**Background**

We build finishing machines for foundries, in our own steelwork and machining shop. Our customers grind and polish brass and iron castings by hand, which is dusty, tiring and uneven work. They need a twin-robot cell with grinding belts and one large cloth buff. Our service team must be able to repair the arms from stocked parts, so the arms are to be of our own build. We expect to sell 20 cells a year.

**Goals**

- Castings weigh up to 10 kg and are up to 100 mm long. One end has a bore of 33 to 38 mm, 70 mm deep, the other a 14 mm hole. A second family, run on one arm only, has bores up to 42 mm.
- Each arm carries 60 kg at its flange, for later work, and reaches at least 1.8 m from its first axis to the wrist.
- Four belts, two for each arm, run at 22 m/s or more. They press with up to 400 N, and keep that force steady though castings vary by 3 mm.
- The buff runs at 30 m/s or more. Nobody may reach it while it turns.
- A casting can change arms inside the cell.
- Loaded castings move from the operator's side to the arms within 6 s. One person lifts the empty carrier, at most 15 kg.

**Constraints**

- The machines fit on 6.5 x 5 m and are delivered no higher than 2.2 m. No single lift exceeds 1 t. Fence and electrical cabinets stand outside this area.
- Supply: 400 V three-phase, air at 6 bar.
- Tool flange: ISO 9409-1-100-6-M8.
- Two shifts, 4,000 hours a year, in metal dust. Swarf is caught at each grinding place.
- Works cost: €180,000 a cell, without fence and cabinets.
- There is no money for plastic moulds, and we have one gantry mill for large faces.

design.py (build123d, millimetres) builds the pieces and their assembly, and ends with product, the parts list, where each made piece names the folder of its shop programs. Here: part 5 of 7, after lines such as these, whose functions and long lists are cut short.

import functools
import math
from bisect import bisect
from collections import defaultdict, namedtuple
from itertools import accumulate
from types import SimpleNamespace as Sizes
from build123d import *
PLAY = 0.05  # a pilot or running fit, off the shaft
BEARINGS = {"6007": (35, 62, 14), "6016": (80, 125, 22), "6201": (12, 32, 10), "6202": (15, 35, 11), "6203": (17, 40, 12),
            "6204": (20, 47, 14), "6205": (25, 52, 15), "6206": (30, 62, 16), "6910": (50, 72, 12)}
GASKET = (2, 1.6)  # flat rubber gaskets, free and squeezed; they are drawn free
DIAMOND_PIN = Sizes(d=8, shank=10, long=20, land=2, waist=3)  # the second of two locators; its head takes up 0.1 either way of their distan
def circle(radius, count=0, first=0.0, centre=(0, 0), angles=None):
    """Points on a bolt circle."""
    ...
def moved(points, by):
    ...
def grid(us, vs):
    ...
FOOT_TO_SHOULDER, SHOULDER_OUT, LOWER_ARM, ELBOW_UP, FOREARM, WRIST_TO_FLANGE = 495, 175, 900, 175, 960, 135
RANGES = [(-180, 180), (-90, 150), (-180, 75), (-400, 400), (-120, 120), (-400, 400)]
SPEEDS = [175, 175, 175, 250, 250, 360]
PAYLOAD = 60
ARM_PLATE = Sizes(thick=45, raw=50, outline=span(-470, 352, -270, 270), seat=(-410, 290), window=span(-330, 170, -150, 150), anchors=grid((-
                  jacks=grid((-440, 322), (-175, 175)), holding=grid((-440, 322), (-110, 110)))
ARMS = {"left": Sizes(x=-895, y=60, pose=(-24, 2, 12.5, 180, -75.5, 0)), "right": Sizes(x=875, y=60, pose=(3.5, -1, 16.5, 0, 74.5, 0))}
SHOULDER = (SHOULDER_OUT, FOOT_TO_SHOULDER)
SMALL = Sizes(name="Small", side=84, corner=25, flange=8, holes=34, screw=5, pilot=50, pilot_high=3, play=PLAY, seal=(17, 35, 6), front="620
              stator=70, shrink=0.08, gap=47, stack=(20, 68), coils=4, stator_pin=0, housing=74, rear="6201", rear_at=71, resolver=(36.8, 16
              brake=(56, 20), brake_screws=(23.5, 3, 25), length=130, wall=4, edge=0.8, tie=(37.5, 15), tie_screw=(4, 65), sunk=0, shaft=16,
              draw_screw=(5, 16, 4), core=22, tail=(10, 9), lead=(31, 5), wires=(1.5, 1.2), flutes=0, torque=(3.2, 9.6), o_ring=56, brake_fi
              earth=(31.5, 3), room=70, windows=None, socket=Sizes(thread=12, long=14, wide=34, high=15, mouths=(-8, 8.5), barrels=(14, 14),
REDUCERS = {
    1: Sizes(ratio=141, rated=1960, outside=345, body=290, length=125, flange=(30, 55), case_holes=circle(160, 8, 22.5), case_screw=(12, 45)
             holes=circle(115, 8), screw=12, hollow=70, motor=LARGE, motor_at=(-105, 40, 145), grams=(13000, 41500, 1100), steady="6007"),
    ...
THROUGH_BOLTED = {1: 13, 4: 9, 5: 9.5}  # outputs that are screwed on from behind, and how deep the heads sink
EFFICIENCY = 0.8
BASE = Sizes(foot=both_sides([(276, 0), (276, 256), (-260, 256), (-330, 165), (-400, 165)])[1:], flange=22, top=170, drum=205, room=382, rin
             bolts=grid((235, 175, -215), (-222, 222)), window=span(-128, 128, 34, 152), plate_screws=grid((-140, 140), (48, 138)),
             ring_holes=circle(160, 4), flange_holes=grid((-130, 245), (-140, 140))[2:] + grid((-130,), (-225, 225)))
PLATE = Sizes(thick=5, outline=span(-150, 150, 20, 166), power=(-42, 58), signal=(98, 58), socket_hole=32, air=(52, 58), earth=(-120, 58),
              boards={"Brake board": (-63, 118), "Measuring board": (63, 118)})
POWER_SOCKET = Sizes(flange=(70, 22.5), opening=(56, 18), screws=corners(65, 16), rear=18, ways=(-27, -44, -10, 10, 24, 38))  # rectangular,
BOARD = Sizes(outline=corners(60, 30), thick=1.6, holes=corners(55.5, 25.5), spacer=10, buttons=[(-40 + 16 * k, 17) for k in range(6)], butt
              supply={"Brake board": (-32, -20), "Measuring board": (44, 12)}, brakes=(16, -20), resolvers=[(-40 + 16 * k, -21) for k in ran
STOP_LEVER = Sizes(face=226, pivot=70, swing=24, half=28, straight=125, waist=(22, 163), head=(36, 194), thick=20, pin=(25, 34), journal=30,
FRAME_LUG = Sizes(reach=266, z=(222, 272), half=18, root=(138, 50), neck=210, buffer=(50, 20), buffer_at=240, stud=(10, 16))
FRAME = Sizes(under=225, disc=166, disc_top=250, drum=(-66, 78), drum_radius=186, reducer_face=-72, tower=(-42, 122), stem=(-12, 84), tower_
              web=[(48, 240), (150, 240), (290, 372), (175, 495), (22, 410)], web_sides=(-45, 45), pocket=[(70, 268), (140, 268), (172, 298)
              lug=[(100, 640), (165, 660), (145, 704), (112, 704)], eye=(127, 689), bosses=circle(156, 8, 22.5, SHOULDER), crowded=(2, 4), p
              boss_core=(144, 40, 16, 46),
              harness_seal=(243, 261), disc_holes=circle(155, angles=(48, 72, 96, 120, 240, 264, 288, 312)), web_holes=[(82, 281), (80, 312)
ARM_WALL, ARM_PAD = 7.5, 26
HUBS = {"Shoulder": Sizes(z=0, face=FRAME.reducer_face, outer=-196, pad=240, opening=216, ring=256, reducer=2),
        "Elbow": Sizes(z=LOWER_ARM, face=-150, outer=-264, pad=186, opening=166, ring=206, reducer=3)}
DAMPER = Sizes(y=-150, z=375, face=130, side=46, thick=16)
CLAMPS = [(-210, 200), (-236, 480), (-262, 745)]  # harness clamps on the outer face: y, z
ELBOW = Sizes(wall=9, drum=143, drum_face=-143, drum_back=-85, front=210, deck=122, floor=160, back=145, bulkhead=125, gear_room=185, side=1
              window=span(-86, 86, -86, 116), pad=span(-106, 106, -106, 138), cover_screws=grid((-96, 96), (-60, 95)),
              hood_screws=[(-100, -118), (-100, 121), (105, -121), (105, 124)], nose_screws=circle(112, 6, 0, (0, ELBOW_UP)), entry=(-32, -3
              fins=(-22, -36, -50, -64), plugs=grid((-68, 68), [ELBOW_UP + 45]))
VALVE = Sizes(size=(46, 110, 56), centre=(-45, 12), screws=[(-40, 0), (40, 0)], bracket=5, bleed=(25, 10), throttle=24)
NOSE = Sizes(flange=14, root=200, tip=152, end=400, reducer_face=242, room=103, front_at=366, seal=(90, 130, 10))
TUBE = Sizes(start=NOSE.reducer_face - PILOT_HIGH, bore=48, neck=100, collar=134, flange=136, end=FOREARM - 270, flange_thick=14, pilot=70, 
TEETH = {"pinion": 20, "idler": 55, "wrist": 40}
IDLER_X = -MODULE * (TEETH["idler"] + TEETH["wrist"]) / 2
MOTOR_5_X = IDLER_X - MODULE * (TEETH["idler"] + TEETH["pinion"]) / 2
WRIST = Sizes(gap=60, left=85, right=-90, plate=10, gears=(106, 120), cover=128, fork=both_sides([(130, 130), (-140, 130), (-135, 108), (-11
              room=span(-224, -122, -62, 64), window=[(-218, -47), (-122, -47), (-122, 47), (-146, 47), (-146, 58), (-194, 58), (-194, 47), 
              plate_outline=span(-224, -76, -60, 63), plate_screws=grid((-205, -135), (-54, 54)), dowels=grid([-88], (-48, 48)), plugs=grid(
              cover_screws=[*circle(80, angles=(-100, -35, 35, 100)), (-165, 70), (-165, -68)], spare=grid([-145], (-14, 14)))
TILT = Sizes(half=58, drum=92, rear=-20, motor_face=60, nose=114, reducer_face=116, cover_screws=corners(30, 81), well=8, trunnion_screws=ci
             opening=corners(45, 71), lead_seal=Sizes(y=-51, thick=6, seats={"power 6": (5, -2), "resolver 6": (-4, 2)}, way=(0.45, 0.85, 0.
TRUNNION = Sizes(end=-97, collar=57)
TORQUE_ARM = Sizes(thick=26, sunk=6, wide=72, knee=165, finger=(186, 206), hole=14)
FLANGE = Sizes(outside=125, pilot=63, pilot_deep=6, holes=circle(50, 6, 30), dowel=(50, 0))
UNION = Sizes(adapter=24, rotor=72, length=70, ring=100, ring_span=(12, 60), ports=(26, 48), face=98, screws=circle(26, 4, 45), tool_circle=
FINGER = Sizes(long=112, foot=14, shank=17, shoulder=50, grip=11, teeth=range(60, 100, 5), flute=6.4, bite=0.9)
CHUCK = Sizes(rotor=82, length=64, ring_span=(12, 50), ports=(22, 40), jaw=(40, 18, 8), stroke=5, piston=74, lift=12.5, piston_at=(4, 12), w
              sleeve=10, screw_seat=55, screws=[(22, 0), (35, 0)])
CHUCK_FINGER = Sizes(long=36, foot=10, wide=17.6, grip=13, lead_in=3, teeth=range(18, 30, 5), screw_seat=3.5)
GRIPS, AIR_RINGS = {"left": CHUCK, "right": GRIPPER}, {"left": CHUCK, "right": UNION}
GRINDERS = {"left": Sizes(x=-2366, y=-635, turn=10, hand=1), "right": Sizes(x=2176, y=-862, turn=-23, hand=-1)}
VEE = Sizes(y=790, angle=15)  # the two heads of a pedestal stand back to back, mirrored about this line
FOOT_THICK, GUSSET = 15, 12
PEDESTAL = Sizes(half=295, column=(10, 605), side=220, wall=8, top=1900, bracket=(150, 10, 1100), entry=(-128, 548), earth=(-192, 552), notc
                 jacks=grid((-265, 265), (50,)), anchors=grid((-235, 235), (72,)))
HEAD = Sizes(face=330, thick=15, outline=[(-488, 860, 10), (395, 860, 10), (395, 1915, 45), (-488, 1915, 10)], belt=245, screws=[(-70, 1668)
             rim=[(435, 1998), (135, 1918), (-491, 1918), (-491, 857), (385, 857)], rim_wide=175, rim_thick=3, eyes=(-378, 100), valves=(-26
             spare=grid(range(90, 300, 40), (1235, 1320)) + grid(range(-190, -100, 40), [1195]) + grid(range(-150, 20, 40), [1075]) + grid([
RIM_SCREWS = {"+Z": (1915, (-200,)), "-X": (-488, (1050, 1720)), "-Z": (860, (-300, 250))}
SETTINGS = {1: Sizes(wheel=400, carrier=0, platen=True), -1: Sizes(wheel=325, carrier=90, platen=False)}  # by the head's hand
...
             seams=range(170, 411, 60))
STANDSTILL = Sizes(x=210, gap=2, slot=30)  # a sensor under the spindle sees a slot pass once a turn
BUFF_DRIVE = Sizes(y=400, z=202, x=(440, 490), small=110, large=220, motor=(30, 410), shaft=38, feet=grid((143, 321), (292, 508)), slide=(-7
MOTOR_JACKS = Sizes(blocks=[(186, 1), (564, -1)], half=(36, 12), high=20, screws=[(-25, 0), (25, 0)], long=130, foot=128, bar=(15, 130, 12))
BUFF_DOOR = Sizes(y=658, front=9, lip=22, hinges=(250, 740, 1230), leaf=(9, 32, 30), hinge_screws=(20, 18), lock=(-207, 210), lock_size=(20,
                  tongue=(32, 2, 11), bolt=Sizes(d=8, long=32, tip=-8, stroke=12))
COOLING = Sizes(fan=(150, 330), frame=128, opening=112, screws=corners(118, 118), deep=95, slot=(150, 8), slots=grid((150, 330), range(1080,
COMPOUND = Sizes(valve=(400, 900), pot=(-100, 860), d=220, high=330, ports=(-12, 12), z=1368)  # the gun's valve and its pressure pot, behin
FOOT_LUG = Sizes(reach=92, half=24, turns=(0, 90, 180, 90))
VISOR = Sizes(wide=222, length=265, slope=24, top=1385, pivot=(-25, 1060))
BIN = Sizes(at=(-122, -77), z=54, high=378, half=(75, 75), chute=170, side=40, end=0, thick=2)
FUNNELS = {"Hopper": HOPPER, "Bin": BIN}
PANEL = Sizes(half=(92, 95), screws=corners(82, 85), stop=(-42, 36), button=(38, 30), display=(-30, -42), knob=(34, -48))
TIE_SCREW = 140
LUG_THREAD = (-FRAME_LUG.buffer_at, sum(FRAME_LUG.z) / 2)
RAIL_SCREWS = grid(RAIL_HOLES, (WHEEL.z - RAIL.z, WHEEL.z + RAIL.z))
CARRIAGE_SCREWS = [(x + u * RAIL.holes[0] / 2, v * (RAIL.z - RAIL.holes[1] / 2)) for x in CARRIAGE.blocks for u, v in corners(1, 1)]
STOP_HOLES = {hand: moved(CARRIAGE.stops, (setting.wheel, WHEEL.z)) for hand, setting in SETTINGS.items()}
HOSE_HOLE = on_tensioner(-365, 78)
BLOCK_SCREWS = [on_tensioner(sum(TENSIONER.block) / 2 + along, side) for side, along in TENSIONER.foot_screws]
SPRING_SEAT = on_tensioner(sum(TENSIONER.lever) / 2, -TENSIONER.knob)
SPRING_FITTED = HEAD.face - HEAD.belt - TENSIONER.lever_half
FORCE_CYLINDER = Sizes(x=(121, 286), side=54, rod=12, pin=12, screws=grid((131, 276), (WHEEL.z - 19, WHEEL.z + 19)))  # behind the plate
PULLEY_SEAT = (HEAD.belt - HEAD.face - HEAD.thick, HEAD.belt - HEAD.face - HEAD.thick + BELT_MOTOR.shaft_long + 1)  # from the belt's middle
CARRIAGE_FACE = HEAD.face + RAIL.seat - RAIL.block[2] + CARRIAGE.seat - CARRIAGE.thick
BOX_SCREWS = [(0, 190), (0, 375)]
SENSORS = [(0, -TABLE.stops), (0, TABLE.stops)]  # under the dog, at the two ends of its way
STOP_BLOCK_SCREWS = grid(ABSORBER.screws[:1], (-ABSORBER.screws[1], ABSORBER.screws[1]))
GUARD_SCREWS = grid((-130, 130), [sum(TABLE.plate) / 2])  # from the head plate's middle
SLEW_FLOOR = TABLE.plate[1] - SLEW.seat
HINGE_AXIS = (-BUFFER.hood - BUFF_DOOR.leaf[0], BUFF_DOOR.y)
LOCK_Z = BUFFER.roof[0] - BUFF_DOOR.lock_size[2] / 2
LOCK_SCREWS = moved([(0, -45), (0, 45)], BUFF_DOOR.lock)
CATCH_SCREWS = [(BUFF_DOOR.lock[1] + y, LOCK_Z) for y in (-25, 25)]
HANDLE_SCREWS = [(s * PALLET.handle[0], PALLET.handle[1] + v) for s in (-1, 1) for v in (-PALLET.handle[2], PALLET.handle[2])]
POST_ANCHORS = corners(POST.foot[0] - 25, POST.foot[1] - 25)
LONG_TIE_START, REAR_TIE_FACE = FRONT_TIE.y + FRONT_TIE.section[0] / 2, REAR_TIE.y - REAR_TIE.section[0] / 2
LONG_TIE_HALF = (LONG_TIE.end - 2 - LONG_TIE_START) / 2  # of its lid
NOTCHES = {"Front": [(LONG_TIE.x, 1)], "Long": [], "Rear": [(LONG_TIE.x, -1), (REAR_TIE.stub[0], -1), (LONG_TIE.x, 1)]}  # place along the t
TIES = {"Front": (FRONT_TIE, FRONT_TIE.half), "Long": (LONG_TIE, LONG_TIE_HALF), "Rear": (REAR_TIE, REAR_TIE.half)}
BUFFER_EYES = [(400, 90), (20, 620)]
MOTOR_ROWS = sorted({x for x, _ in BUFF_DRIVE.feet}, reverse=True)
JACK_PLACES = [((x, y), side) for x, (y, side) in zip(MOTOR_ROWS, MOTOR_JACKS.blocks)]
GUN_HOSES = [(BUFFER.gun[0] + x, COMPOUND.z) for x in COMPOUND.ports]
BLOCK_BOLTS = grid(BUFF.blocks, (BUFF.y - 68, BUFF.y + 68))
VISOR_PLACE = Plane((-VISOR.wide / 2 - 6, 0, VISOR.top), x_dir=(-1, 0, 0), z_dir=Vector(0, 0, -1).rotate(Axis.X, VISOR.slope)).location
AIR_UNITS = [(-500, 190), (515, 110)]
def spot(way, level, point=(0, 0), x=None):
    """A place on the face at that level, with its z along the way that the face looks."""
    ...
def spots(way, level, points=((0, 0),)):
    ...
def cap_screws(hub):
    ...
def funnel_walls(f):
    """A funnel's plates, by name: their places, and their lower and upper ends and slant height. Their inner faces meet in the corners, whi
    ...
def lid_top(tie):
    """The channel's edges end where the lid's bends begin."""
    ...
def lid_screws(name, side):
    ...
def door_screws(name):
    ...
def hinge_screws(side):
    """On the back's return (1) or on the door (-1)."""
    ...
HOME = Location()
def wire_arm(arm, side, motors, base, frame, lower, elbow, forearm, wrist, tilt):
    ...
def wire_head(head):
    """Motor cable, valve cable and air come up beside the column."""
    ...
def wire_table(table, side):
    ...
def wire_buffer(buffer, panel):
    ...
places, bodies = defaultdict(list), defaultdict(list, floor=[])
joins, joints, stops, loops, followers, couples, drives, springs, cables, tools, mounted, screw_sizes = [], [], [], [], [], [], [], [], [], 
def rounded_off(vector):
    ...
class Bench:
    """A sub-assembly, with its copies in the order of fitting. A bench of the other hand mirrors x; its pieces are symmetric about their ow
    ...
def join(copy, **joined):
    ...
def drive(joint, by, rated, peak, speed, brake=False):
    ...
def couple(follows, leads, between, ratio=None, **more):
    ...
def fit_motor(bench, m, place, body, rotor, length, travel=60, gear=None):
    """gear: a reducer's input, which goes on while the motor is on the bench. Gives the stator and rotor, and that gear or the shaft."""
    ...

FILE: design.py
def build_arm(side):
    """One robot, from its floor plate to its tool."""
    stand, e, w, t = ARMS[side], ELBOW, WRIST, TILT
    q, arm = stand.pose, Bench(f"{side} arm")
    axis = {k: f"{side} axis {k}" for k in range(1, 7)}
    rotor = {k: f"{side} rotor {k}" for k in range(1, 7)}
    base = Pos(stand.x, stand.y, ARM_PLATE.thick) * Rot(0, 0, -90)
    frame = base * Rot(0, 0, q[0])
    lower = frame * Pos(SHOULDER_OUT, 0, FOOT_TO_SHOULDER) * Rot(0, q[1], 0)
    elbow = lower * Pos(0, 0, LOWER_ARM) * Rot(0, q[2], 0)
    nose = elbow * Pos(0, 0, ELBOW_UP)
    forearm = nose * Rot(q[3], 0, 0)
    wrist = forearm * Pos(FOREARM, 0, 0)
    tilt = wrist * Rot(0, q[4], 0)
    hand = tilt * Rot(q[5], 0, 0)
    along = spot("+X", 0, x="+Z")
    for k, (on, place, way) in enumerate((("floor", frame, "+Z"), (axis[1], lower, "+Y"), (axis[2], elbow, "+Y"), (axis[3], forearm, "+X"), (axis[4], tilt, "+Y"), (axis[5], hand, "+X"))):
        arm.joint(axis[k + 1], on, place, [end - q[k] for end in RANGES[k]], way=way)

    def geared(k, by, m, ratio, limit):
        drive(axis[k], by, min(m.torque[0] * ratio * EFFICIENCY, limit), min(m.torque[1] * ratio * EFFICIENCY, 2.5 * limit), SPEEDS[k - 1], True)

    def reducer(bench, k, fixed, turning, on, travel):
        r = REDUCERS[k]
        parts = bench.unit([(f"Reducer {k} case", fixed, on), (f"Reducer {k} output", turning, axis[k])], travel=travel)
        bench.screws(*r.case_screw, fixed, spots("+Z", -r.flange[0], r.case_holes), on)
        return parts

    def motor_on(bench, k, parts, on, length, travel):
        """The motor of a joint, with the reducer's input on its shaft."""
        r = REDUCERS[k]
        by, gear = fit_motor(bench, r.motor, motors[k], on, rotor[k], length, travel, f"Reducer {k} input")
        couple(rotor[k], axis[k], (gear, parts[1]), -r.ratio, unit=True)
        geared(k, by, r.motor, r.ratio, r.rated)
        return gear

    # base, with its boards, and the first axis
    first, foot = REDUCERS[1], arm.aside("foot")
    motors = {1: frame * spot("+Z", FRAME.tower_top, first.motor_at[:2], "-Y"), 2: frame * spot("+Y", FRAME.drum[1], SHOULDER, "-Z"),
              3: elbow * spot("+Y", HUBS["Elbow"].face + REDUCERS[3].length, x="+Z"), 4: nose * spot("-X", e.back, REDUCERS[4].motor_at, "+Y"),
              5: wrist * spot("-Y", w.left, (MOTOR_5_X, 0), "+Z"), 6: tilt * spot("-X", t.motor_face, x="+Z")}
    pedestal = foot.put("Base", base)
    parts = reducer(foot, 1, base * Pos(0, 0, FRAME.under), frame * Pos(0, 0, FRAME.under), "floor", 90)
    turret = foot.aside("frame")
    casting = turret.put("Frame", frame, axis[1])
    steady = turret.bearing(first.steady, frame * Pos(*first.motor_at[:2], FRAME.under + 1), rotor[1], axis[1], "-Z", 25)
    join(casting, press=steady[1])
    turret.put("Harness seal", frame, axis[1], "-Z", 50, press=casting)
    flanks = [spot(way, side * FRAME_LUG.half, LUG_THREAD) for way, side in (("+Y", 1), ("-Y", -1))]
    buffers = [turret.put("Stop buffer", frame * flank, axis[1], travel=20) for flank in flanks]
    foot.take(turret, frame, travel=160)
    s, toggle = STOP_LEVER, f"{side} stop lever"
    pivot = base * spot("+X", s.face, (0, s.pivot))
    lever = foot.put("Stop lever", pivot * Pos(0, 0, 0.5) * Rot(0, 0, -s.swing), toggle, travel=20)
    foot.put("Lever pin", pivot, travel=60, press=pedestal)
    arm.joint(toggle, "floor", pivot, (0, 2 * s.swing))
    stops.extend({"joint": toggle, "at": angle, "between": [lever, pedestal]} for angle in (0, 2 * s.swing))
    followers.append({"joint": toggle, "between": [lever, *buffers], "pushed": True})
    for name, place in zip(("Vent plug", "Oil plug"), spots("+Y", FRAME.drum[1], FRAME.plugs)):
        foot.put(name, frame * place, axis[1])
    foot.screws(12, 130, frame, spots("-Z", FRAME.under - first.length + THROUGH_BOLTED[1], first.holes), axis[1])
    floor = base * Pos(0, 0, -ARM_PLATE.thick)
    mounted.append(arm.put("Arm plate", floor))
    arm.each("Jack screw", [floor * p for p in spots("+Z", 55, ARM_PLATE.jacks)])
    mounted.extend(arm.each("Long anchor", [floor * p for p in spots("+Z", 0, ARM_PLATE.anchors)]))
    arm.take(foot, travel=30)
    arm.screws(16, 50, base, spots("+Z", BASE.flange, BASE.bolts))
    window = base * spot("-X", BASE.box[0], x="-Y")
    panel, rear = arm.aside("connectors"), window * Pos(0, 0, GASKET[1])
    plate = panel.put("Connector plate", rear)
    panel.put("Power socket", rear * Pos(*PLATE.power, PLATE.thick), travel=30)
    panel.screws(4, 10, rear, spots("+Z", PLATE.thick + 5, moved(POWER_SOCKET.screws, PLATE.power)))
    panel.put("Base socket", rear * Pos(*PLATE.signal, PLATE.thick), travel=25)
    panel.put("Socket nut", rear * spot("-Z", 0, PLATE.signal), travel=15)
    join(plate, glue=panel.each("Button boot", [rear * p for p in spots("+Z", PLATE.thick, moved(BOARD.buttons, PLATE.boards["Brake board"]))], travel=15))
    panel.put("Air fitting", rear * Pos(*PLATE.air, PLATE.thick), travel=25)
    panel.put("Fitting nut", rear * spot("-Z", 0, PLATE.air), travel=20)
    panel.put("Earth stud", rear * spot("-Z", 0, PLATE.earth), travel=10)
    for name, centre in PLATE.boards.items():
        holes = moved(BOARD.holes, centre)
        panel.each("Board spacer", [rear * p for p in spots("-Z", 0, holes)], travel=8)
        panel.put(name, rear * Pos(*centre, -BOARD.spacer - BOARD.thick), way="-Z", travel=20)
        panel.screws(3, 6, rear, spots("-Z", -BOARD.spacer - BOARD.thick, holes))
    arm.put("Plate gasket", window, travel=10)
    arm.take(panel, rear, travel=40)
    arm.screws(5, 16, rear, spots("+Z", PLATE.thick, BASE.plate_screws))
    join(motor_on(arm, 1, parts, axis[1], 30, 200), press=steady[0])

    # second axis and lower arm
    shoulder = HUBS["Shoulder"]
    parts = reducer(arm, 2, frame * spot("-Y", shoulder.face, SHOULDER), lower * spot("-Y", shoulder.face), axis[1], 150)
    arm.put("Shoulder seal", frame * spot("+Y", shoulder.face + 2, SHOULDER), axis[1], "-Z", 25, press=parts[0])
    motor_on(arm, 2, parts, axis[1], 30, 130)
    arm.put("Lower arm", lower, axis[2], "-Y", 30)
    arm.screws(REDUCERS[2].screw, 50, lower, spots("-Y", shoulder.face - ARM_PAD, REDUCERS[2].holes), axis[2])
    arm.put("Damper", lower * spot("+X", DAMPER.face, (DAMPER.y, DAMPER.z)), axis[2], travel=20)
    arm.screws(8, 20, lower, spots("+X", DAMPER.face + 8, [(DAMPER.y, DAMPER.z)]), axis[2])
    for y, z in CLAMPS:
        arm.put("Harness clamp", lower * spot("-Y", y, (0, z)), axis[2], travel=20)
        arm.screws(8, 35, lower, spots("-Y", y - 24, [(0, z)]), axis[2])

    # elbow: third axis
    upper, top = arm.aside("elbow"), HUBS["Elbow"]
    shell = upper.put("Elbow housing", elbow, axis[3])
    upper.put("Entry liner", elbow * spot("+X", e.entry_x, e.entry), axis[3], travel=40, glue=shell)
    parts = reducer(upper, 3, elbow * spot("-Y", top.face), lower * spot("-Y", top.face, (0, LOWER_ARM)), axis[3], 110)
    bodies[axis[2]].append(bodies[axis[3]].pop(bodies[axis[3]].index(parts[1])))
    motor_on(upper, 3, parts, axis[3], 30, 270)
    upper.put("Elbow gasket", elbow, axis[3], "+Y")
    upper.put("Elbow motor cover", elbow * Pos(0, GASKET[1], 0), axis[3], "+Y")
    upper.screws(5, 20, elbow, spots("+Y", e.side + GASKET[1] + 8, e.cover_screws), axis[3])

    # forearm: the tube and its reducer in the nose
    cone, n = arm.aside("forearm"), NOSE
    at = lambda frame_, x: frame_ * along * Pos(0, 0, x)
    housing = cone.put("Nose", nose * spot("+X", 0), axis[3])
    front = cone.bearing("6016", at(forearm, n.front_at), axis[4], axis[3])
    cone.put("Forearm seal", at(nose, n.end - n.seal[2]), axis[3], travel=20, press=housing)
    cone.put("Forearm tube", at(forearm, 0), axis[4], travel=260, press=front[0])
    join(housing, press=front[1])
    fourth, fixed, turning = REDUCERS[4], at(nose, n.reducer_face), at(forearm, n.reducer_face)
    parts = cone.unit([("Reducer 4 case", fixed, axis[3]), ("Reducer 4 output", turning, axis[4])], "-Z", 50)
    cone.screws(*fourth.case_screw, fixed, spots("-Z", -fourth.flange[1], fourth.case_holes), axis[3])
    cone.screws(fourth.screw, 80, turning, spots("-Z", THROUGH_BOLTED[4] - fourth.length, fourth.holes), axis[4])
    upper.put("Sleeve seal", elbow * spot("+X", e.floor - fourth.seal[2], (0, ELBOW_UP)), axis[3], travel=70, press=shell)  # its lip faces the grease
    upper.each("Oil plug", [elbow * p for p in spots("-X", e.back, e.plugs)], axis[3], travel=20)
    upper.take(cone, nose, "+X")
    motor_on(upper, 4, parts, axis[3], 16, 60)
    bracket = elbow * spot("+X", e.front + n.flange)
    upper.put("Valve bracket", bracket, axis[3], "-Y", 40)
    low = [p for p in e.nose_screws if p[1] < ELBOW_UP - 50]
    upper.screws(8, 30, bracket, spots("+Z", 0, [p for p in e.nose_screws if p not in low]), axis[3])
    upper.screws(8, 35, bracket, spots("+Z", VALVE.bracket, low), axis[3])
    upper.put("Valve block", bracket * Pos(*VALVE.centre, VALVE.bracket), axis[3], travel=20)
    upper.screws(5, 25, bracket, spots("+Z", VALVE.bracket + 20, moved(VALVE.screws, VALVE.centre)), axis[3])
    upper.put("Bleed throttle", bracket * Pos(*VALVE.centre, VALVE.bracket) * spot("-Y", -VALVE.size[2] / 2, VALVE.bleed), axis[3], travel=15)
    upper.put("Hood seal", elbow, axis[3], travel=170, glue=shell)
    upper.put("Hood", elbow, axis[3], travel=170)
    upper.screws(6, 20, elbow, spots("+Z", ELBOW_UP + 8, e.hood_screws), axis[3])
    arm.take(upper, elbow, "+Y", 30)
    arm.screws(REDUCERS[3].screw, 45, lower, spots("-Y", top.face - ARM_PAD, [(u, v + LOWER_ARM) for u, v in REDUCERS[3].holes]), axis[2])
    for name, hub in HUBS.items():
        arm.put(f"{name} cap", lower * spot("-Y", hub.outer, (0, hub.z)), axis[2], travel=10)
        arm.screws(5, 12, lower, spots("-Y", hub.outer - 3, cap_screws(hub)), axis[2])

    # wrist: the sixth axis in the tilt housing, and that in the fork
    head, fork, fifth = arm.aside("tilt"), arm.aside("wrist"), REDUCERS[5]
    drum = head.put("Tilt housing", tilt, axis[5])
    head.put("Lead seal", tilt * Pos(t.lead[0], t.lead_seal.y, t.lead[1]), axis[5], "-Y", 15, glue=drum)
    parts = reducer(head, 6, tilt * spot("+X", t.reducer_face), hand * spot("+X", t.reducer_face), axis[5], 60)
    motor_on(head, 6, parts, axis[5], 16, 140)
    head.put("Tilt gasket", tilt * spot("-X", t.rear), axis[5], travel=80)
    head.put("Tilt cover", tilt, axis[5], "-X", 80)
    head.screws(4, 16, tilt, spots("-X", t.rear - 8, t.cover_screws), axis[5])
    flange_at = hand * spot("+X", t.reducer_face)
    tool_flange = head.put("Tool flange", flange_at, axis[6], travel=10)
    head.screws(6, 16, hand, spots("+X", WRIST_TO_FLANGE - FLANGE.pilot_deep - 6.5, REDUCERS[6].holes), axis[6])
    housing = fork.put("Wrist housing", wrist, axis[4])
    fork.take(head, wrist, "+X", 200)
    wheel_body, idler_body = f"{side} wheel 5", f"{side} idler 5"
    stub = wrist * spot("+Y", t.half + fifth.length + 0.5) * Rot(0, 0, 180 / TEETH["wrist"])
    parts = fork.unit([("Reducer 5 case", wrist * spot("-Y", t.half), axis[4]), ("Reducer 5 output", tilt * spot("-Y", t.half), axis[5]), ("Reducer 5 input", stub, wheel_body)], "-Z", 40)
    fork.screws(*fifth.case_screw, wrist, spots("+Y", t.half + fifth.flange[1], fifth.case_holes), axis[4])
    fork.screws(fifth.screw, 50, tilt, spots("+Y", t.half + fifth.length - THROUGH_BOLTED[5], fifth.holes), axis[5])
    # the bearing goes onto the trunnion on the bench; a sleeve round the collar then presses its outer ring into the cheek
    journal = fork.aside("trunnion")
    trunnion = journal.put("Trunnion", tilt * spot("-Y", 0), axis[5])
    rings = journal.bearing("6910", wrist * spot("-Y", w.right + BEARINGS["6910"][2] + 2), axis[5], axis[4], "-Z", 40)
    fork.take(journal, wrist, "-Y", 45)
    join(trunnion, press=rings[0])
    join(housing, press=rings[1])
    train = fork.aside("fifth drive")
    plate = train.put("Gear plate", wrist, axis[4])
    by, shaft = fit_motor(train, SMALL, motors[5], axis[4], rotor[5], 16)
    pin = train.put("Idler pin", wrist * spot("+Y", w.left + w.plate, (IDLER_X, 0)), axis[4], travel=15, press=plate)
    pinion = train.put("Wrist pinion", wrist * spot("+Y", w.gears[0], (MOTOR_5_X, 0), "+Z"), rotor[5], travel=20, press=shaft)
    for name, point in zip(("Dowel", "Diamond pin"), w.dowels):
        fork.put(name, wrist * spot("+Y", w.left - DIAMOND_PIN.shank, point, "+Z"), axis[4], travel=15, press=housing)
    fork.take(train, wrist, "+Y", 130)
    fork.screws(5, 20, wrist, spots("+Y", w.left + w.plate, w.plate_screws), axis[4])
    free, idler_at = fork.aside("idler"), wrist * spot("+Y", w.gears[0], (IDLER_X, 0))
    idler = free.put("Idler gear", idler_at, idler_body)
    rings = free.bearing("6201", idler_at * Pos(0, 0, 2), axis[4], idler_body, travel=15)
    fork.take(free, idler_at, travel=20)
    join(rings[0], press=pin)
    join(rings[1], press=idler)
    on_stub = stub * Pos(0, 0, w.gears[0] - t.half - fifth.length - 0.5)
    fork.put("Key 16x14", on_stub, wheel_body, "+X", 10, press=parts[2])
    wheel = fork.put("Wrist gear", on_stub, wheel_body, travel=20, press=parts[2])
    arm.joint(wheel_body, axis[4], stub)
    arm.joint(idler_body, axis[4], idler_at)
    couple(wheel_body, axis[5], (parts[2], parts[1]), -fifth.ratio, unit=True)
    couple(idler_body, wheel_body, (idler, wheel), -TEETH["wrist"] / TEETH["idler"])
    couple(rotor[5], idler_body, (pinion, idler), TEETH["idler"] / TEETH["pinion"])
    geared(5, by, SMALL, fifth.ratio * TEETH["wrist"] / TEETH["pinion"], fifth.rated)
    lid, mouths = fork.aside("cover"), [wrist * p for p in spots("+Y", w.cover - 2, w.plugs)]
    cover = lid.put("Wrist cover", wrist, axis[4])
    join(cover, glue=lid.each("Plug bush", mouths, axis[4], travel=15))
    lid.each("Oil plug", mouths, axis[4], travel=15)
    fork.put("Wrist gasket", wrist, axis[4], "+Y", 45)
    fork.take(lid, wrist, "+Y", 45)
    fork.screws(5, 30, wrist, spots("+Y", w.left + 20, w.cover_screws), axis[4])
    arm.take(fork, wrist, "+X", 20)
    for y, z in TUBE.screws:
        moves = [(forearm * Pos(move)).position - forearm.position for move in ((-32, 0, 0), (0, 4 * y, 4 * z))]
        arm.screws(8, 30, forearm, spots("-X", TUBE.end - TUBE.flange_thick, [(y, z)]), axis[4], moves)

    # the air chuck, or the rotary union and the gripper; the torque arm, and the fingers
    u, tool = UNION, hand * spot("+X", WRIST_TO_FLANGE)
    arm.put("Diamond pin", tool * Pos(*FLANGE.dowel, -DIAMOND_PIN.shank), axis[6], travel=15, press=tool_flange)
    arm.put("Union adapter", tool, axis[6], travel=15)
    arm.screws(8, 30, tool, spots("+Z", u.adapter - 9, FLANGE.holes), axis[6])
    union = tool * Pos(0, 0, u.adapter)
    ring = tilt * spot("+X", WRIST_TO_FLANGE + u.adapter, x="-Y")
    g, piston = GRIPS[side], f"{side} gripper"
    grip = union if g is CHUCK else union * Pos(0, 0, u.length) * Rot(0, 0, g.turn)
    jaws = {f"{side} jaw {k + 1}": grip * Pos(0, 0, g.length) * Rot(0, 0, 180 * k) for k in range(2)}
    if g is CHUCK:
        parts = arm.unit([("Chuck body", grip, axis[6]), ("Chuck piston", grip, piston), ("Chuck ring", ring, axis[5]), *(("Chuck jaw", place, name) for name, place in jaws.items())], travel=10)
        arm.screws(6, 65, grip, spots("+Z", g.screw_seat, u.screws), axis[6])
        finger, finger_screw, finger_seat = "Chuck finger", 10, CHUCK_FINGER.screw_seat
    else:
        turning, _ = arm.unit([("Union rotor", union, axis[6]), ("Union ring", ring, axis[5])], travel=10)
        arm.screws(6, 70, union, spots("+Z", u.length - 10, u.screws), axis[6])
        arm.put("Dowel", grip * Pos(u.tool_circle, 0, -9), axis[6], travel=15, press=turning)
        parts = arm.unit([("Gripper body", grip, axis[6]), ("Gripper piston", grip, piston), *(("Gripper jaw", place, name) for name, place in jaws.items())], travel=15)
        arm.screws(6, 25, grip, spots("+Z", g.screw_seat, circle(u.tool_circle, 4, g.turn)), axis[6], travel=g.length)
        finger, finger_screw, finger_seat = "Finger", 25, FINGER.foot
    arm.put("Torque arm", tilt, axis[5], "-Y", 15)
    arm.screws(5, 65, tilt, spots("-Y", TRUNNION.end - TORQUE_ARM.thick + 2 * TORQUE_ARM.sunk, t.trunnion_screws), axis[5])
    arm.joint(piston, axis[6], grip * Pos(0, 0, g.piston_at[1]), (0, g.lift), "slide")
    drive(piston, parts[:2], 2300, 2300, 200)
    for name, place in jaws.items():
        arm.put(finger, place * Pos(0, 0, g.jaw[2] - 12), name, travel=10)
        arm.screws(6, finger_screw, place, spots("+Z", g.jaw[2] - 12 + finger_seat, g.screws), name)
        arm.joint(name, axis[6], place, (0, g.stroke), "slide", "+X")
        loops.append({"between": [piston, name], "type": "slot", "at": rounded_off(arm.point(place, (g.pin[0], 0, g.pin[1] - g.length))),
                      "axis": rounded_off(arm.way(place, "+Y")), "along": rounded_off(arm.way(place, (g.stroke, 0, -g.lift)))})
    tools.append({"on": tool_flange, "at": rounded_off(arm.point(tool)), "payload_kg": PAYLOAD})
    wire_arm(arm, side, motors, base, frame, lower, elbow, forearm, wrist, tilt)
    return arm


def fit_funnel(bench, name, place, way):
    """Four plates, welded aside; gives the chute, the end and the sides."""
    f = FUNNELS[name]
    funnel, plates, walls = bench.aside(name.lower()), defaultdict(list), funnel_walls(f)
    for wall, k in (("side", 0), ("chute", 0), ("end", 0), ("side", 1)):
        stance, normal, _ = walls[wall][k]
        outward = (place * Pos(normal * 30)).position - place.position
        plates[wall].append(funnel.put(f"{name} {wall}", place * stance, way=[outward], weld=plates["chute"] + plates["end"] if wall == "side" else plates["side"]))
    bench.take(funnel, way=way)
    return plates["chute"] + plates["end"] + plates["side"]


def build_pedestal(bench, foot):
    """One column of a grinder's weldment, with its gussets, head bracket and tray."""
    p, (x, y) = PEDESTAL, PEDESTAL.column
    column = bench.put("Grinder column", Pos(x, y, FOOT_THICK), weld=foot)
    for name, turn in (("Front gusset", -90), ("Side gusset", 0), ("Side gusset", 180)):
        bench.put(name, Pos(x, y, FOOT_THICK) * Rot(0, 0, turn) * Pos(p.side / 2, 0, 0), travel=20, weld=[foot, column])
    bracket = bench.put("Head bracket", Pos(x, y - (p.side + p.bracket[0]) / 2, 0) * Rot(0, 0, -90), way="+X", weld=column)
    bench.put("Column cap", Pos(x, y, p.top) * Rot(0, 0, -90), weld=[column, bracket])
    tray = bench.put("Tray" if bench.hand > 0 else "Mirrored tray", Pos(0, 0, TRAY.z), weld=column)
    join(tray, weld=fit_funnel(bench, "Hopper", Pos(*HOPPER.at, TRAY.z - HOPPER.high), [(0, 0, -20), (0, -700, 0)]))
    (wide, high, _), face = TRAY_FRAME.beam, y - p.side / 2
    beam = bench.put("Tray beam", spot("+X", TRAY_FRAME.x[0], (face - wide / 2, TRAY.z - high / 2)), travel=820, weld=[column, tray])
    for along in TRAY_FRAME.ribs:
        bench.put("Tray rib", Pos(along, face - wide, TRAY.z) * Rot(0, 0, -90), way="+X", travel=420, weld=[beam, tray])


def build_head(head):
    """A belt head: drive, tensioner, contact wheel on its carriage, small roller, guard and belt."""
    h, t, c, setting, name = HEAD, TENSIONER, CARRIAGE, SETTINGS[head.hand], head.name
    pulley_body, slide, wheel_body, fork_body, idler_body, roller_body = (f"{name} {part}" for part in ("drive", "carriage", "wheel", "tensioner", "idler", "roller"))
    flat = lambda front, thick, x=0, z=0: Pos(x, front + thick / 2, z)
    on_belt = lambda point: spot("-Y", h.belt, point)
    plate = head.put("Head plate", flat(h.face, h.thick))
    head.put("Plate grommet", spot("-Y", h.face, HOSE_HOLE), travel=25, snap=plate)

    motor_at, pulley_at = spot("-Y", h.face + h.thick, PULLEY.at, "+Z"), spot("-Y", h.belt, PULLEY.at, "+Z")
    motor = head.unit([("Belt motor", motor_at, "floor"), ("Belt motor shaft", motor_at, pulley_body)], "-Z", 70)
    head.put("Key 28x50", motor_at * Pos(0, 0, 5), pulley_body, "+X", 8, press=motor[1])
    head.put("Dust shield", spot("-Y", h.face, PULLEY.at))
    head.screws(12, 45, motor_at, spots("-Z", -14, BELT_MOTOR.holes))
    covered = head.aside("pulley")
    pulley = covered.put("Drive pulley", pulley_at, pulley_body, press=motor[1])
    driver = covered.put("Pulley tread", pulley_at, pulley_body, travel=70, overmould=pulley)
    head.take(covered, pulley_at, travel=70)
    head.put("Pulley washer", pulley_at * Pos(0, 0, PULLEY_SEAT[1]), pulley_body, travel=80)
    head.screws(10, 25, pulley_at, spots("+Z", PULLEY_SEAT[1] + 5), pulley_body)
    head.joint(pulley_body, "floor", pulley_at)
    drive(pulley_body, motor, 13, 30, 17400)

    wheel_at, tip, rails = on_belt((setting.wheel, WHEEL.z)), WHEEL.bearings, (WHEEL.z - RAIL.z, WHEEL.z + RAIL.z)
    head.each("Rail", spots("-Y", h.face + RAIL.seat, grid([0], rails)), travel=10)
    head.screws(5, 16, HOME, spots("-Y", h.face + RAIL.seat - 9, RAIL_SCREWS))
    head.each("Rail block", spots("-Y", h.face + RAIL.seat, grid([setting.wheel + x for x in c.blocks], rails)), slide, "+X", RAIL.x[1] - RAIL.x[0])
    join(plate, press=head.each("Carriage stop", spots("-Y", h.face, STOP_HOLES[head.hand]), travel=20))
    sled = head.aside("sled")
    carriage = sled.put("Carriage", flat(CARRIAGE_FACE, c.thick, setting.wheel, WHEEL.z), slide)
    sled.put("Wheel axle", wheel_at, slide, press=carriage)
    head.take(sled, wheel_at, travel=90)
    head.screws(6, 25, HOME, spots("-Y", CARRIAGE_FACE + c.seat, moved(CARRIAGE_SCREWS, (setting.wheel, WHEEL.z))), slide)
    behind = h.face + h.thick + FORCE_CYLINDER.side / 2
    force = head.unit([("Force cylinder", Pos(0, behind, WHEEL.z), "floor"), ("Force rod", Pos(setting.wheel, behind, WHEEL.z), slide)], "+Y", 20)
    head.screws(6, 65, HOME, spots("+Y", behind + FORCE_CYLINDER.side / 2, FORCE_CYLINDER.screws))
    head.joint(slide, "floor", Pos(setting.wheel, CARRIAGE_FACE, WHEEL.z), (-WHEEL.float, WHEEL.float), "slide", "+X")
    drive(slide, force, 750, 750, 100)  # 400 N on the work, and 210 N against the belt

    def free_wheel(bench, hub_name, tread_name, number, place, first, on, turning):
        """A wheel built aside, with its two bearings pressed in from the front, behind a circlip."""
        wheel = bench.aside(hub_name.lower())
        hub = wheel.put(hub_name, place, turning)
        rim = wheel.put(tread_name, place, turning, travel=70, overmould=hub) if tread_name else hub
        rings = [wheel.bearing(number, place * Pos(0, 0, first + k * BEARINGS[number][2]), on, turning) for k in range(2)]
        join(hub, press=[outer for _, outer in rings])
        wheel.put(f"Circlip {BEARINGS[number][1]}", place * Pos(0, 0, first + 2 * BEARINGS[number][2]), turning, travel=30, snap=hub)
        head.joint(turning, on, place)
        return wheel, rim, [inner for inner, _ in rings]

    wheel, contact, _ = free_wheel(head, "Wheel hub", "Wheel tread", "6206", wheel_at, tip - 2 * BEARINGS["6206"][2], slide, wheel_body)
    head.take(wheel, wheel_at)
    head.put("Wheel washer", wheel_at * Pos(0, 0, tip), slide, travel=10)
    head.screws(12, 25, wheel_at, spots("+Z", tip + 5), slide)

    line, tensioner = on_belt(IDLER.at) * Rot(0, 0, IDLER.angle), head.aside("tension unit")
    crosswise = lambda ends: line * Pos(sum(ends) / 2, 0, 0) * Rot(0, 0, 90)
    bracket = tensioner.put("Tension bracket", line)
    shaft = tensioner.put("Tracking shaft", line * spot("+X", 0), way="-Z", press=bracket)
    tensioner.put("Pivot block", crosswise(t.block), way="+Y", travel=200)
    tensioner.put("Tracking lock", crosswise(t.block) * Pos(0, 0, 20 + (t.shaft - PLAY) / 2), travel=25)
    tensioner.put("Tracking lever", crosswise(t.lever), way="+Y", travel=35, press=shaft)
    tensioner.screws(10, 12, crosswise(t.lever), spots("-Z", -t.lever_half, [(-t.knob, 0)]))
    cylinder = tensioner.unit([("Tension cylinder", line, "floor"), ("Tension rods", line, fork_body)], travel=70)
    tensioner.screws(6, 70, line, spots("+Z", t.wide / 2 - 7, t.cylinder_screws))
    fork = tensioner.put("Fork", line, fork_body, "+X", 10)
    tensioner.screws(8, 30, line, spots("+X", t.fork[0] + 20, t.yoke_screws), fork_body)
    head.joint(fork_body, "floor", line, IDLER.stroke, "slide", "+X")
    wheel, idler, _ = free_wheel(tensioner, "Idler hub", "Idler tread", "6204", line, -BEARINGS["6204"][2], fork_body, idler_body)
    wheel.put("Idler spacer", line, fork_body, "-Z", 25)
    tensioner.take(wheel, line, "+X", 100)
    tensioner.put("Idler axle", line, fork_body, travel=90)
    tensioner.put("Idler washer", line * spot("-Z", -t.cheek[1]), fork_body, travel=10)
    tensioner.screws(*IDLER_AXLE.screw, line, spots("-Z", -t.cheek[1] - IDLER_AXLE.washer[1]), fork_body)
    foot = spot("-Y", h.face, SPRING_SEAT)
    head.screws(10, 12, foot, [HOME])
    spring = head.put("Tracking spring", foot, travel=20)
    springs.append({"copy": spring, **{end: ["floor", rounded_off(head.point(foot, (0, 0, z)))] for end, z in (("from", 0), ("to", SPRING_FITTED))}})
    head.take(tensioner, line, travel=20)
    head.screws(10, 30, HOME, spots("-Y", h.face - 20, BLOCK_SCREWS))
    head.put("Tracking knob", crosswise(t.lever) * Pos(t.knob, 0, 40), travel=110)
    drive(fork_body, cylinder, 1170, 1170, 100)  # set to 310 N, for 250 N in the belt

    shift = Pos(setting.carrier, 0, 0)
    roller_at, arm_face = shift * on_belt(ROLLER.at), h.face - CARRIER.thick - ROLLER.arm
    head.put("Carrier", shift * flat(h.face - CARRIER.thick, CARRIER.thick), way="-Y", travel=15)
    head.screws(10, 25, HOME, spots("-Y", h.face - CARRIER.thick, CARRIER.screws))
    head.screws(8, 10, shift, spots("-Y", h.face - CARRIER.thick, CARRIER.spare[1:2]))
    roller_arm = head.put("Roller arm", shift * flat(arm_face, ROLLER.arm), way="-Y", travel=15)
    head.screws(8, 25, shift, spots("-Y", arm_face, CARRIER.arm_screws))
    head.put("Roller axle", roller_at, travel=20, press=roller_arm)
    wheel, roller, _ = free_wheel(head, "Roller", None, "6202", roller_at, -BEARINGS["6202"][2], "floor", roller_body)
    head.take(wheel, roller_at)
    head.put("Roller washer", roller_at * Pos(0, 0, BEARINGS["6202"][2]), travel=25)
    head.screws(8, 16, roller_at, spots("+Z", BEARINGS["6202"][2] + 3))
    if setting.platen:
        head.put("Platen arm", flat(h.face - 15, 15, 0, PLATEN.z), way="-Y", travel=15)
        head.screws(10, 30, HOME, spots("-Y", h.face - 15, PLATEN.screws))
        pad = spot("+X", PLATEN.reach, (h.face - 7.5, PLATEN.z), "-Y")
        platen = head.put("Platen", pad, travel=15)
        head.put("Platen pad", pad * Pos(h.face - h.belt - 7.5, 0, PLATEN.pad), travel=10, glue=platen)
        head.screws(6, 25, pad, spots("+Z", PLATEN.pad, [(0, -13), (0, 13)]))

    valves = spot("+Y", h.face + h.thick, h.valves)
    head.put("Regulator block", valves, travel=20)
    head.screws(5, 30, valves, spots("+Z", 20, VALVE.screws))
    head.put("Guard rim", flat(h.face + h.thick - h.rim_wide, h.rim_wide), way="+Y", travel=190)
    middle = h.face + h.thick / 2
    for way, (level, points) in RIM_SCREWS.items():
        outside = level + h.rim_thick * (1 if way[0] == "+" else -1)
        head.screws(6, 16, HOME, spots(way, outside, [(middle, a) if way == "-X" else (a, middle) for a in points]))
    head.each("Eye bolt", spots("+Z", h.rim[1][1], [(x, middle) for x in h.eyes]), travel=20)
    belt = head.step([head.copy("Long belt" if setting.carrier else "Short belt", Pos(0, h.belt, 0), "floor")], HOME, None, in_place="wound")[0]
    for follower, rim in ((wheel_body, contact), (idler_body, idler), (roller_body, roller)):
        couple(follower, pulley_body, (rim, driver), belt=belt)


def build_grinder(side):
    """A pedestal with two heads back to back."""
    g = GRINDERS[side]
    at = Pos(g.x, g.y, 0) * Rot(0, 0, g.turn)
    sides = {"front": (at, g.hand), "rear": (at * Pos(0, VEE.y, 0) * Rot(0, 0, g.hand * (180 - 2 * VEE.angle)) * Pos(0, -VEE.y, 0), -g.hand)}
    grinder = Bench(f"{side} grinder", at, g.hand)
    foot = grinder.put("Pedestal foot", Pos(0, VEE.y, 0) * Rot(0, 0, -VEE.angle))
    mounted.append(foot)
    halves = {name: Bench(f"{side} {name}", *stance) for name, stance in sides.items()}
    for half in halves.values():
        half.steps = grinder.steps
        build_pedestal(half, foot)
    for half in halves.values():
        half.each("Jack screw", spots("+Z", 55, PEDESTAL.jacks), travel=20)
        mounted.extend(half.each("Anchor", spots("+Z", 0, PEDESTAL.anchors), travel=20))
        half.put("Earth stud", spot("+Z", FOOT_THICK, PEDESTAL.earth), travel=10)
        half.put("Floor grommet", spot("+Z", FOOT_THICK, PEDESTAL.entry), travel=20, press=foot)
        on_tray = TRAY.z + TRAY.thick
        half.put("Hopper grating", Pos(*HOPPER.at, on_tray), travel=20)
        half.screws(4, 8, HOME, spots("+Z", on_tray + GRATING.thick, moved(GRATING.screws, HOPPER.at)))
        mounted.append(half.put("Swarf box", Pos(*SWARF_BOX.at, 0), way="+X", travel=300))
        head = half.aside("head")
        build_head(head)
        half.take(head, way="-Y", travel=400)
        half.screws(10, 25, HOME, spots("-Y", HEAD.face, HEAD.screws))
        wire_head(half)
    return grinder

def build_table(side):
    t, g, m = TABLE, TABLE_GEARS, GEARMOTOR
    table = Bench(f"{side} table", Pos(*TABLES[side], 0))
    turning, pinion_body = f"{side} turntable", f"{side} table pinion"
    foot = table.put("Table foot", HOME)
    mounted.append(foot)
    column = table.put("Table column", HOME, weld=foot)
    for name, turn, out in (("Table gusset", 0, t.column[0]), ("Table gusset", 180, t.column[0]), ("Small gusset", 90, t.column[1]), ("Small gusset", -90, t.column[1])):
        table.put(name, Rot(0, 0, turn) * Pos(out / 2, 0, FOOT_THICK), travel=20, weld=[foot, column])
    table.put("Table head", HOME, weld=column)
    mounted.extend(table.each("Anchor", spots("+Z", 0, t.anchors), travel=20))
    table.put("Earth stud", spot("+Z", FOOT_THICK, t.earth), travel=10)
    table.each("End switch", spots("+Z", g.z - t.dog[0] - 2, SENSORS), travel=70)
    table.each("Switch nut", spots("-Z", t.plate[0], SENSORS), travel=50)
    a, ends, rods = ABSORBER, [], []
    for k, (x, y) in enumerate(SENSORS):
        damper, nose, plunger = table.aside(f"stop {k + 1}"), spot("+X", x - STOP_PIN.head / 2, (y, a.z)), f"{side} absorber {k + 1}"
        damper.put("Stop block", Pos(x, y, t.plate[1]))
        case, rod_ = damper.unit([("Shock absorber", nose, "floor"), ("Absorber rod", nose * Pos(0, 0, (k - 3) * a.stroke), plunger)], travel=a.long)
        damper.put("Absorber lock", spot("+Y" if y > 0 else "-Y", y + math.copysign(a.half, y), (x + a.lock, a.z)), travel=25)
        table.take(damper, travel=70)
        table.screws(10, 30, HOME, spots("+Z", t.plate[1] + a.high - 10, moved(STOP_BLOCK_SCREWS, (x, y))))
        table.joint(plunger, "floor", nose, (-k * a.stroke, (1 - k) * a.stroke), "slide")
        ends.append(case)
        rods.append((plunger, rod_))
    ring = Pos(0, 0, SLEW_FLOOR)
    table.unit([("Slewing outer ring", ring, "floor"), ("Slewing inner ring", ring, turning)])
    table.screws(8, 25, ring, spots("+Z", SLEW.wide - 9, SLEW.outer))
    flange_at = Pos(m.x, 0, t.plate[0])
    stub = flange_at * Pos(0, 0, 3.5)
    motor = table.unit([("Gearmotor", flange_at, "floor"), ("Gearmotor shaft", stub, pinion_body)], "-Z", 70)
    table.screws(8, 30, flange_at, spots("+Z", t.plate[1] - t.plate[0], m.screws))
    table.put("Key 24x20", Pos(m.x, 0, g.z + 2), pinion_body, "+X", 10, press=motor[1])
    pinion = table.put("Table pinion", Pos(m.x, 0, g.z), pinion_body, travel=30, press=motor[1])
    hub = table.aside("gear")
    wheel = hub.put("Table gear", HOME, turning)
    dog = hub.put("Table stop", spot("-Z", g.z, (0, -t.stops)), turning, travel=25, press=wheel)
    for name, place in zip(("Dowel", "Diamond pin"), spots("+Z", t.top - t.thick - DIAMOND_PIN.shank, t.dowels)):
        hub.put(name, place, turning, travel=15, press=wheel)
    followers.extend({"joint": plunger, "between": [rod_, dog], "toward": 1} for plunger, rod_ in rods)
    table.take(hub, travel=60)
    table.screws(8, 40, HOME, spots("+Z", t.top - t.thick - 12, SLEW.inner), turning)
    top = Pos(0, 0, t.top)
    plate = table.put("Table top", top, turning, travel=20)
    table.screws(10, 30, top, spots("+Z", -11, t.hub_screws), turning)
    pins = table.each("Pallet pin", [top * p for p in spots("+Z", 0, t.pins)], turning, travel=25)
    join(plate, press=pins)
    for turn in (0, 180):
        half = Pos(sum(t.head[:2]) / 2, 0, 0) * Rot(0, 0, turn)
        table.put("Gear guard", half, way="+Y", travel=560)
        table.screws(5, 12, half, spots("+Y", t.head[2] + 2, GUARD_SCREWS))
    pallet = top * Pos(*PALLET.at, 0)
    table.put("Pallet", pallet, turning, travel=25, rests=plate)
    table.each("Handle", [pallet * Pos(s * PALLET.handle[0], PALLET.handle[1], PALLET.thick) for s in (-1, 1)], turning, travel=10)
    table.screws(6, 20, pallet, spots("+Z", PALLET.thick + 10, HANDLE_SCREWS), turning)
    table.each("Nest", [pallet * p for p in spots("+Z", PALLET.thick, PALLET.nests)], turning, travel=10)
    table.screws(6, 20, pallet, spots("+Z", PALLET.thick + 8, PALLET.nests), turning)
    box = spot("+X", t.column[0] / 2, (0, sum(z for _, z in BOX_SCREWS) / 2))
    table.put("Terminal box", box, travel=20)
    table.screws(6, 10, HOME, spots("+X", t.column[0] / 2 + 3, BOX_SCREWS))
    table.put("Terminal lid", box, travel=20)
    table.screws(10, 12, HOME, spots("-Y", -t.column[1] / 2, [t.screw]))
    table.joint(turning, "floor", top, (0, 180))
    stops.extend({"joint": turning, "at": angle, "between": [dog, end]} for angle, end in zip((0, 180), ends))
    table.joint(pinion_body, "floor", stub)
    couple(pinion_body, turning, (pinion, wheel), -g.wheel / g.pinion)
    ratio = m.ratio * g.wheel / g.pinion
    drive(turning, motor, 2.5 * ratio * EFFICIENCY, 5 * ratio * EFFICIENCY, 50, True)
    wire_table(table, side)
    return table


def build_post():
    post = Bench("post", Pos(*POST.at, 0))
    foot = post.put("Post foot", HOME)
    mounted.append(foot)
    column = post.put("Post column", Pos(0, 0, FOOT_THICK), weld=foot)
    top = Pos(0, 0, POST.top)
    post.put("Post cap", top, weld=column)
    mounted.extend(post.each("Anchor", spots("+Z", 0, POST_ANCHORS), travel=20))
    holder = post.put("Rod holder", top, travel=20)
    post.screws(8, 25, top, spots("+Z", 14, POST.screws))
    post.put("Post rod", top, press=holder)
    return post


def build_ties(cell):
    """The trunking that sets the stations apart and carries their cables."""
    f, l, r, stub = FRONT_TIE, LONG_TIE, REAR_TIE, TRUNK.stub
    at = {"Long": Pos(l.x, LONG_TIE_START + LONG_TIE_HALF, stub[2]) * Rot(0, 0, 90), "Front": Pos(0, f.y, 0), "Rear": Pos(0, r.y, 0)}

    def line(bench, name, tie):
        for x, side in NOTCHES[name]:
            inside = side * (TIES[name][0].section[0] / 2 - TRUNK.wall)
            bench.put("Edge strip", at[name] * spot("-Y" if side > 0 else "+Y", inside, (x, 0), "+X" if side > 0 else "-X"), way="+Y", travel=55, glue=tie)

    front, rear = Bench("front tie"), Bench("rear tie")
    tie = front.put("Front tie", at["Front"])
    for turn in (0, 180):
        front.put("Tie lug", Pos(0, f.y, FOOT_THICK) * Rot(0, 0, turn) * Pos(f.half, 0, 0), way="+X", weld=tie)
    front.put("Long tie", at["Long"], way="+X", weld=tie)
    line(front, "Front", tie)
    cell.take(front, way=[(0, 0, 45), (0, 600, 0)])
    cell.screws(12, 20, HOME, spots("+Z", FOOT_THICK + f.lug[1], [(s * (TABLES["right"][0] - TIE_SCREW), f.y) for s in (-1, 1)]), way=[(0, 0, 70), (0, 600, 0)])
    tie = rear.put("Rear tie", at["Rear"])
    mounted.append(tie)
    for name, x in (("Tie socket", l.x), ("Stub duct", r.stub[0])):
        rear.put(name, spot("-Y", REAR_TIE_FACE, (x, stub[1] / 2)), weld=tie)
    line(rear, "Rear", tie)
    cell.take(rear, way="+Y")
    for name, place in at.items():
        cell.put(f"{name} tie lid", place, travel=30)
        for side in (-1, 1):
            points, way, level = lid_screws(name, side)
            cell.screws(4, 6, place, spots(way, level + side * TRUNK.lid, points))
    cell.each("Duct lid", [Pos(s * sum(r.lid_screws) / 2, 0, lid_top(r)) for s in (-1, 1)], travel=80)
    cell.screws(4, 6, HOME, spots("+Z", lid_top(r) + 2, [(s * x, r.y) for s in (-1, 1) for x in r.lid_screws]))
    mounted.extend(cell.each("Air unit", [Pos(x, y, 0) for x, y in AIR_UNITS]))


def build_buffer():
    b, d = BUFFER, BUFF_DRIVE
    buffer = Bench("buffer", Pos(b.x, b.y, 0) * Rot(0, 0, b.turn))
    floor = buffer.put("Buffer floor", HOME)
    front = buffer.put("Buffer front", HOME, weld=floor)
    partition = buffer.put("Buffer partition", HOME, weld=[floor, front])
    buffer.put("Buffer shelf", HOME, way="+Y", weld=[front, partition])
    buffer.put("Buffer roof", HOME, weld=[front, partition])
    buffer.put("Visor lug", Pos(0, 0, VISOR.pivot[1]), way="-Y", weld=front)
    bin_at = Pos(*BIN.at, BIN.z) * Rot(0, 0, -90)
    plates = fit_funnel(buffer, "Bin", bin_at, "-Y")
    buffer.put("Bin floor", bin_at, way="-Z", travel=30, weld=plates)
    join(floor, weld=plates[1])
    feet = [place * Rot(0, 0, turn) for place, turn in zip(spots("+Z", 0, b.feet), FOOT_LUG.turns)]
    mounted.extend(buffer.each("Machine foot", feet, way="-Z"))
    mounted.extend(buffer.each("Anchor", [place * Pos(FOOT_LUG.reach, 0, 0) for place in feet], travel=20))
    buffer.each("Foot nut", spots("+Z", b.floor[1], b.feet), way=[(0, 0, 30), (0, b.deep, 0)])
    buffer.put("Earth stud", spot("+Z", b.floor[1], b.earth), travel=10)
    buffer.put("Floor grommet", spot("+Z", b.floor[1], b.entry), travel=20, snap=floor)
    bolt, (lock_x, lock_y) = BUFF_DOOR.bolt, BUFF_DOOR.lock
    bolt_at = spot("+Y", lock_y + bolt.tip, (lock_x, LOCK_Z))
    lock = buffer.unit([("Door lock", Pos(0, 0, b.roof[0]), "floor"), ("Lock bolt", bolt_at, "door bolt")], "-X")
    buffer.joint("door bolt", "floor", bolt_at, (0, bolt.stroke), "slide")
    drive("door bolt", lock, 15, 15, 100)
    buffer.screws(5, 45, HOME, spots("-Z", b.roof[0] - BUFF_DOOR.lock_size[2], LOCK_SCREWS))
    buffer.put("Hose grommet", spot("-X", 0, (BUFF_DOOR.lock[1], LOCK_Z - 8)), travel=20, snap=partition)
    axis, motor_axis = spot("+X", 0, (BUFF.y, BUFF.z), "+Z"), spot("+X", 0, (d.y, d.z), "+Z")
    spindle, motor_body = "buff spindle", "buff motor"
    cartridge = buffer.aside("spindle")
    shaft = cartridge.put("Spindle", axis, spindle)
    for x in BUFF.blocks:
        rings = cartridge.unit([("Pillow block ring", axis * Pos(0, 0, x - 24), spindle), ("Pillow block", Pos(x, BUFF.y, BUFF.z), "floor")], travel=470)
        join(shaft, press=rings[0])
    cartridge.put("Key 40x56", axis * Pos(0, 0, BUFF.x[1] + 2), spindle, "+X", 12, press=shaft)
    cartridge.put("Key 40x40", axis * Pos(0, 0, d.x[0] + 5), spindle, "+X", 12, press=shaft)
    large = cartridge.put("Spindle pulley", axis * Pos(0, 0, d.x[0]), spindle, press=shaft)
    buffer.take(cartridge, way="+X", travel=760)
    buffer.screws(12, 30, HOME, spots("+Z", BUFF.shelf[1] + 18, BLOCK_BOLTS), way=[(0, 0, 130), (0, b.deep, 0)])
    under = [(0, 0, -90), (0, b.deep, 0)]
    buffer.put("End switch", spot("+Z", BUFF.z - BUFF.spindle / 2 - STANDSTILL.gap, (STANDSTILL.x, BUFF.y)), way=under)
    buffer.put("Switch nut", spot("-Z", BUFF.shelf[0], (STANDSTILL.x, BUFF.y)), way=under)
    unit = buffer.aside("motor")
    motor = unit.unit([("Buff motor", Pos(0, d.y, d.z), "floor"), ("Buff motor shaft", motor_axis * Pos(0, 0, d.motor[1]), motor_body)])
    unit.put("Key 38x70", motor_axis * Pos(0, 0, d.motor[1] + 5), motor_body, "+X", 12, press=motor[1])
    small = unit.put("Motor pulley", motor_axis * Pos(0, 0, d.x[0]), motor_body, press=motor[1])
    buffer.take(unit, way=[(0, 0, 30), (0, b.deep, 0)])
    over, j = [(0, 0, 330), (0, b.deep, 0)], MOTOR_JACKS
    buffer.each("Nut bar", [Pos(x, d.y, b.floor[0]) for x in MOTOR_ROWS], way="-Z", travel=20)
    buffer.screws(10, 40, HOME, spots("+Z", b.floor[1] + 16, d.feet), way=over)
    for k, ((x, y), side) in enumerate(JACK_PLACES):
        jack, away, line = buffer.aside(f"jack {k + 1}"), "-Y" if side > 0 else "+Y", (x, b.floor[1] + j.high / 2)
        jack.put("Jack block", Pos(x, y, b.floor[1]))
        jack.put("Jack nut", spot(away, y - side * j.half[1], line), travel=15)
        jack.put("Motor jack", spot(away, d.y - side * (j.foot + j.long), line), travel=j.long)
        buffer.take(jack, way=[(0, -side * 25, 0), *over])
        buffer.screws(8, 30, HOME, spots("+Z", b.floor[1] + j.high, moved(j.screws, (x, y))), way=over)
    belt = buffer.step([buffer.copy("Buff belt", Pos(sum(d.x) / 2, 0, 0) * Rot(0, 0, 90), "floor")], HOME, None, in_place="wound")[0]
    buffer.put("Drive flange", axis * Pos(0, 0, BUFF.x[1]), spindle, "-Z", 260)
    buffer.put("Buff", axis * Pos(0, 0, BUFF.x[0]), spindle, "-Z", 200)
    outer = spot("-X", BUFF.x[0], (BUFF.y, BUFF.z), "+Z")
    buffer.put("Buff flange", outer, spindle, travel=45)
    buffer.put("Arbor nut", outer * Pos(0, 0, BUFF.hubs[0]), spindle, travel=30)
    buffer.put("Compound gun", Pos(*b.gun, b.roof[0]), way="-Y", travel=120)
    buffer.put("Gun lever", spot("+Z", b.roof[1], b.gun) * Rot(0, 0, 60), travel=30)
    visor = buffer.aside("visor")
    top = visor.put("Visor top", VISOR_PLACE)
    cheeks = [visor.put("Visor cheek", VISOR_PLACE * Pos(side * (VISOR.wide / 2 + 4.5), 0, 0), weld=top) for side in (-1, 1)]
    visor.put("Visor nut", spot("-X", -3, VISOR.pivot), travel=20, weld=cheeks[0])
    buffer.take(visor, way="-Y")
    buffer.put("Visor lever", spot("+X", 20, VISOR.pivot, "+Z"), travel=35)
    back = buffer.put("Buffer back", HOME, way="+Y", travel=720)
    join(back, snap=buffer.each("Hose grommet", spots("+Y", b.deep, GUN_HOSES), travel=20))
    valve = spot("+Y", b.deep, COMPOUND.valve)
    buffer.put("Gun valve", valve, travel=20)
    buffer.screws(5, 25, valve, spots("+Z", 20, VALVE.screws))
    buffer.screws(5, 12, HOME, spots("+Y", b.deep, grid(b.back_screws, (sum(b.floor) / 2, sum(b.roof) / 2))))
    fan = spot("+Y", b.deep, COOLING.fan)
    buffer.put("Filter fan", fan, travel=COOLING.deep + 10)
    buffer.screws(4, 10, fan, spots("+Z", 6, COOLING.screws))
    wing, swinging = buffer.aside("door"), "buff door"
    door = wing.put("Buff door", HOME, swinging)
    catch = wing.put("Door catch", HOME, swinging, "+X", 10)
    wing.screws(5, 12, HOME, spots("-X", -b.hood, CATCH_SCREWS), swinging)
    leaves = [wing.unit([("Hinge leaf", Pos(*HINGE_AXIS, z), "floor"), ("Door leaf", Pos(*HINGE_AXIS, z), swinging)], "-X", 10) for z in BUFF_DOOR.hinges]
    wing.screws(5, 8, HOME, spots("-X", -b.hood - 3, hinge_screws(-1)), swinging)
    buffer.take(wing, way="-X")
    buffer.steps[-1]["aside"] = {lock[1]: rounded_off(buffer.way(bolt_at, "+Z") * bolt.stroke)}
    buffer.screws(5, 8, HOME, spots("-X", -b.hood - 3, hinge_screws(1)))
    buffer.joint(swinging, "floor", Pos(*HINGE_AXIS, BUFF_DOOR.hinges[1]), (0, 180), way="-Z", holds_by=[lock[1], catch], after={"door bolt": bolt.stroke})
    stops.extend({"joint": swinging, "at": angle, "between": pair} for angle, pair in ((0, [door, floor]), (180, leaves[1])))
    for name in b.doors:
        buffer.put(f"{name} door", HOME, way="+X", travel=10)
        buffer.screws(4, 6, HOME, spots("+X", b.wide + 2, door_screws(name)))
    panel, face = buffer.aside("panel"), spot("-Y", 0, b.panel)
    panel.put("Panel", face)
    for name, point in (("Stop button", PANEL.stop), ("Start button", PANEL.button), ("Speed knob", PANEL.knob), ("Display", PANEL.display)):
        panel.put(name, face * Pos(*point, 3))
        panel.put("Button nut", face * spot("-Z", 0, point), travel=50)
    buffer.take(panel, face)
    buffer.screws(4, 8, face, spots("+Z", 3, PANEL.screws))
    buffer.each("Eye bolt", spots("+Z", b.roof[1], BUFFER_EYES), travel=20)
    mounted.append(buffer.put("Compound pot", Pos(*COMPOUND.pot, 0), way="+Y"))
    buffer.joint(spindle, "floor", axis)
    buffer.joint(motor_body, "floor", motor_axis)
    couple(spindle, motor_body, (large, small), belt=belt)
    drive(motor_body, motor, 49, 110, 8700)
    wire_buffer(buffer, face)
    return buffer


def build_cell():
    cell = Bench("cell")
    for side in TABLES:
        cell.take(build_table(side))
    build_ties(cell)
    for side in ARMS:
        cell.take(build_arm(side))
        cell.take(build_grinder(side))
    cell.take(build_post())
    cell.take(build_buffer())
    return cell


ORANGE, BLUE, WHITE, GREY = "#f26a38 paint", "#2862b4 paint", "#d5dadd paint", "#929ea8 paint"
S235, SHEET, C45, GEAR_STEEL = "mild steel S235", "steel DC01", "steel C45", "case-hardening steel 16MnCr5"
ALU, SHEET_ALU, A356, RUBBER = "aluminium 6061-T6", "aluminium 5052-H32", "aluminium A356", "rubber NBR"
AIR_CHUCK = "self-contained two-jaw air chuck size 100 with its rotary union, one air cylinder and a wedge, 5 mm and 2000 N a jaw at 6 bar, with check valves"


def copies(name, part):
    return [place * part for place in places[name]]


def made(material, finish, **more):
    return {"material": material, "finish": finish, **more}


def bought(name, finish, grams=None, **more):
    return {"bought": name, "finish": finish, **({"grams": grams} if grams else {}), **more}


def thread(male, d, pitch, start, end):
    return {"male": male, "d": d, "pitch": pitch, "from": [0, 0, start], "to": [0, 0, end]}


def holes_of(part):
    return [{"male": False, "d": c.d, "pitch": c.more[0], "from": list(c.at), "to": list(Vector(c.at) - Vector(c.way) * c.depth)} for c in part.cuts if c.kind == "tap"]
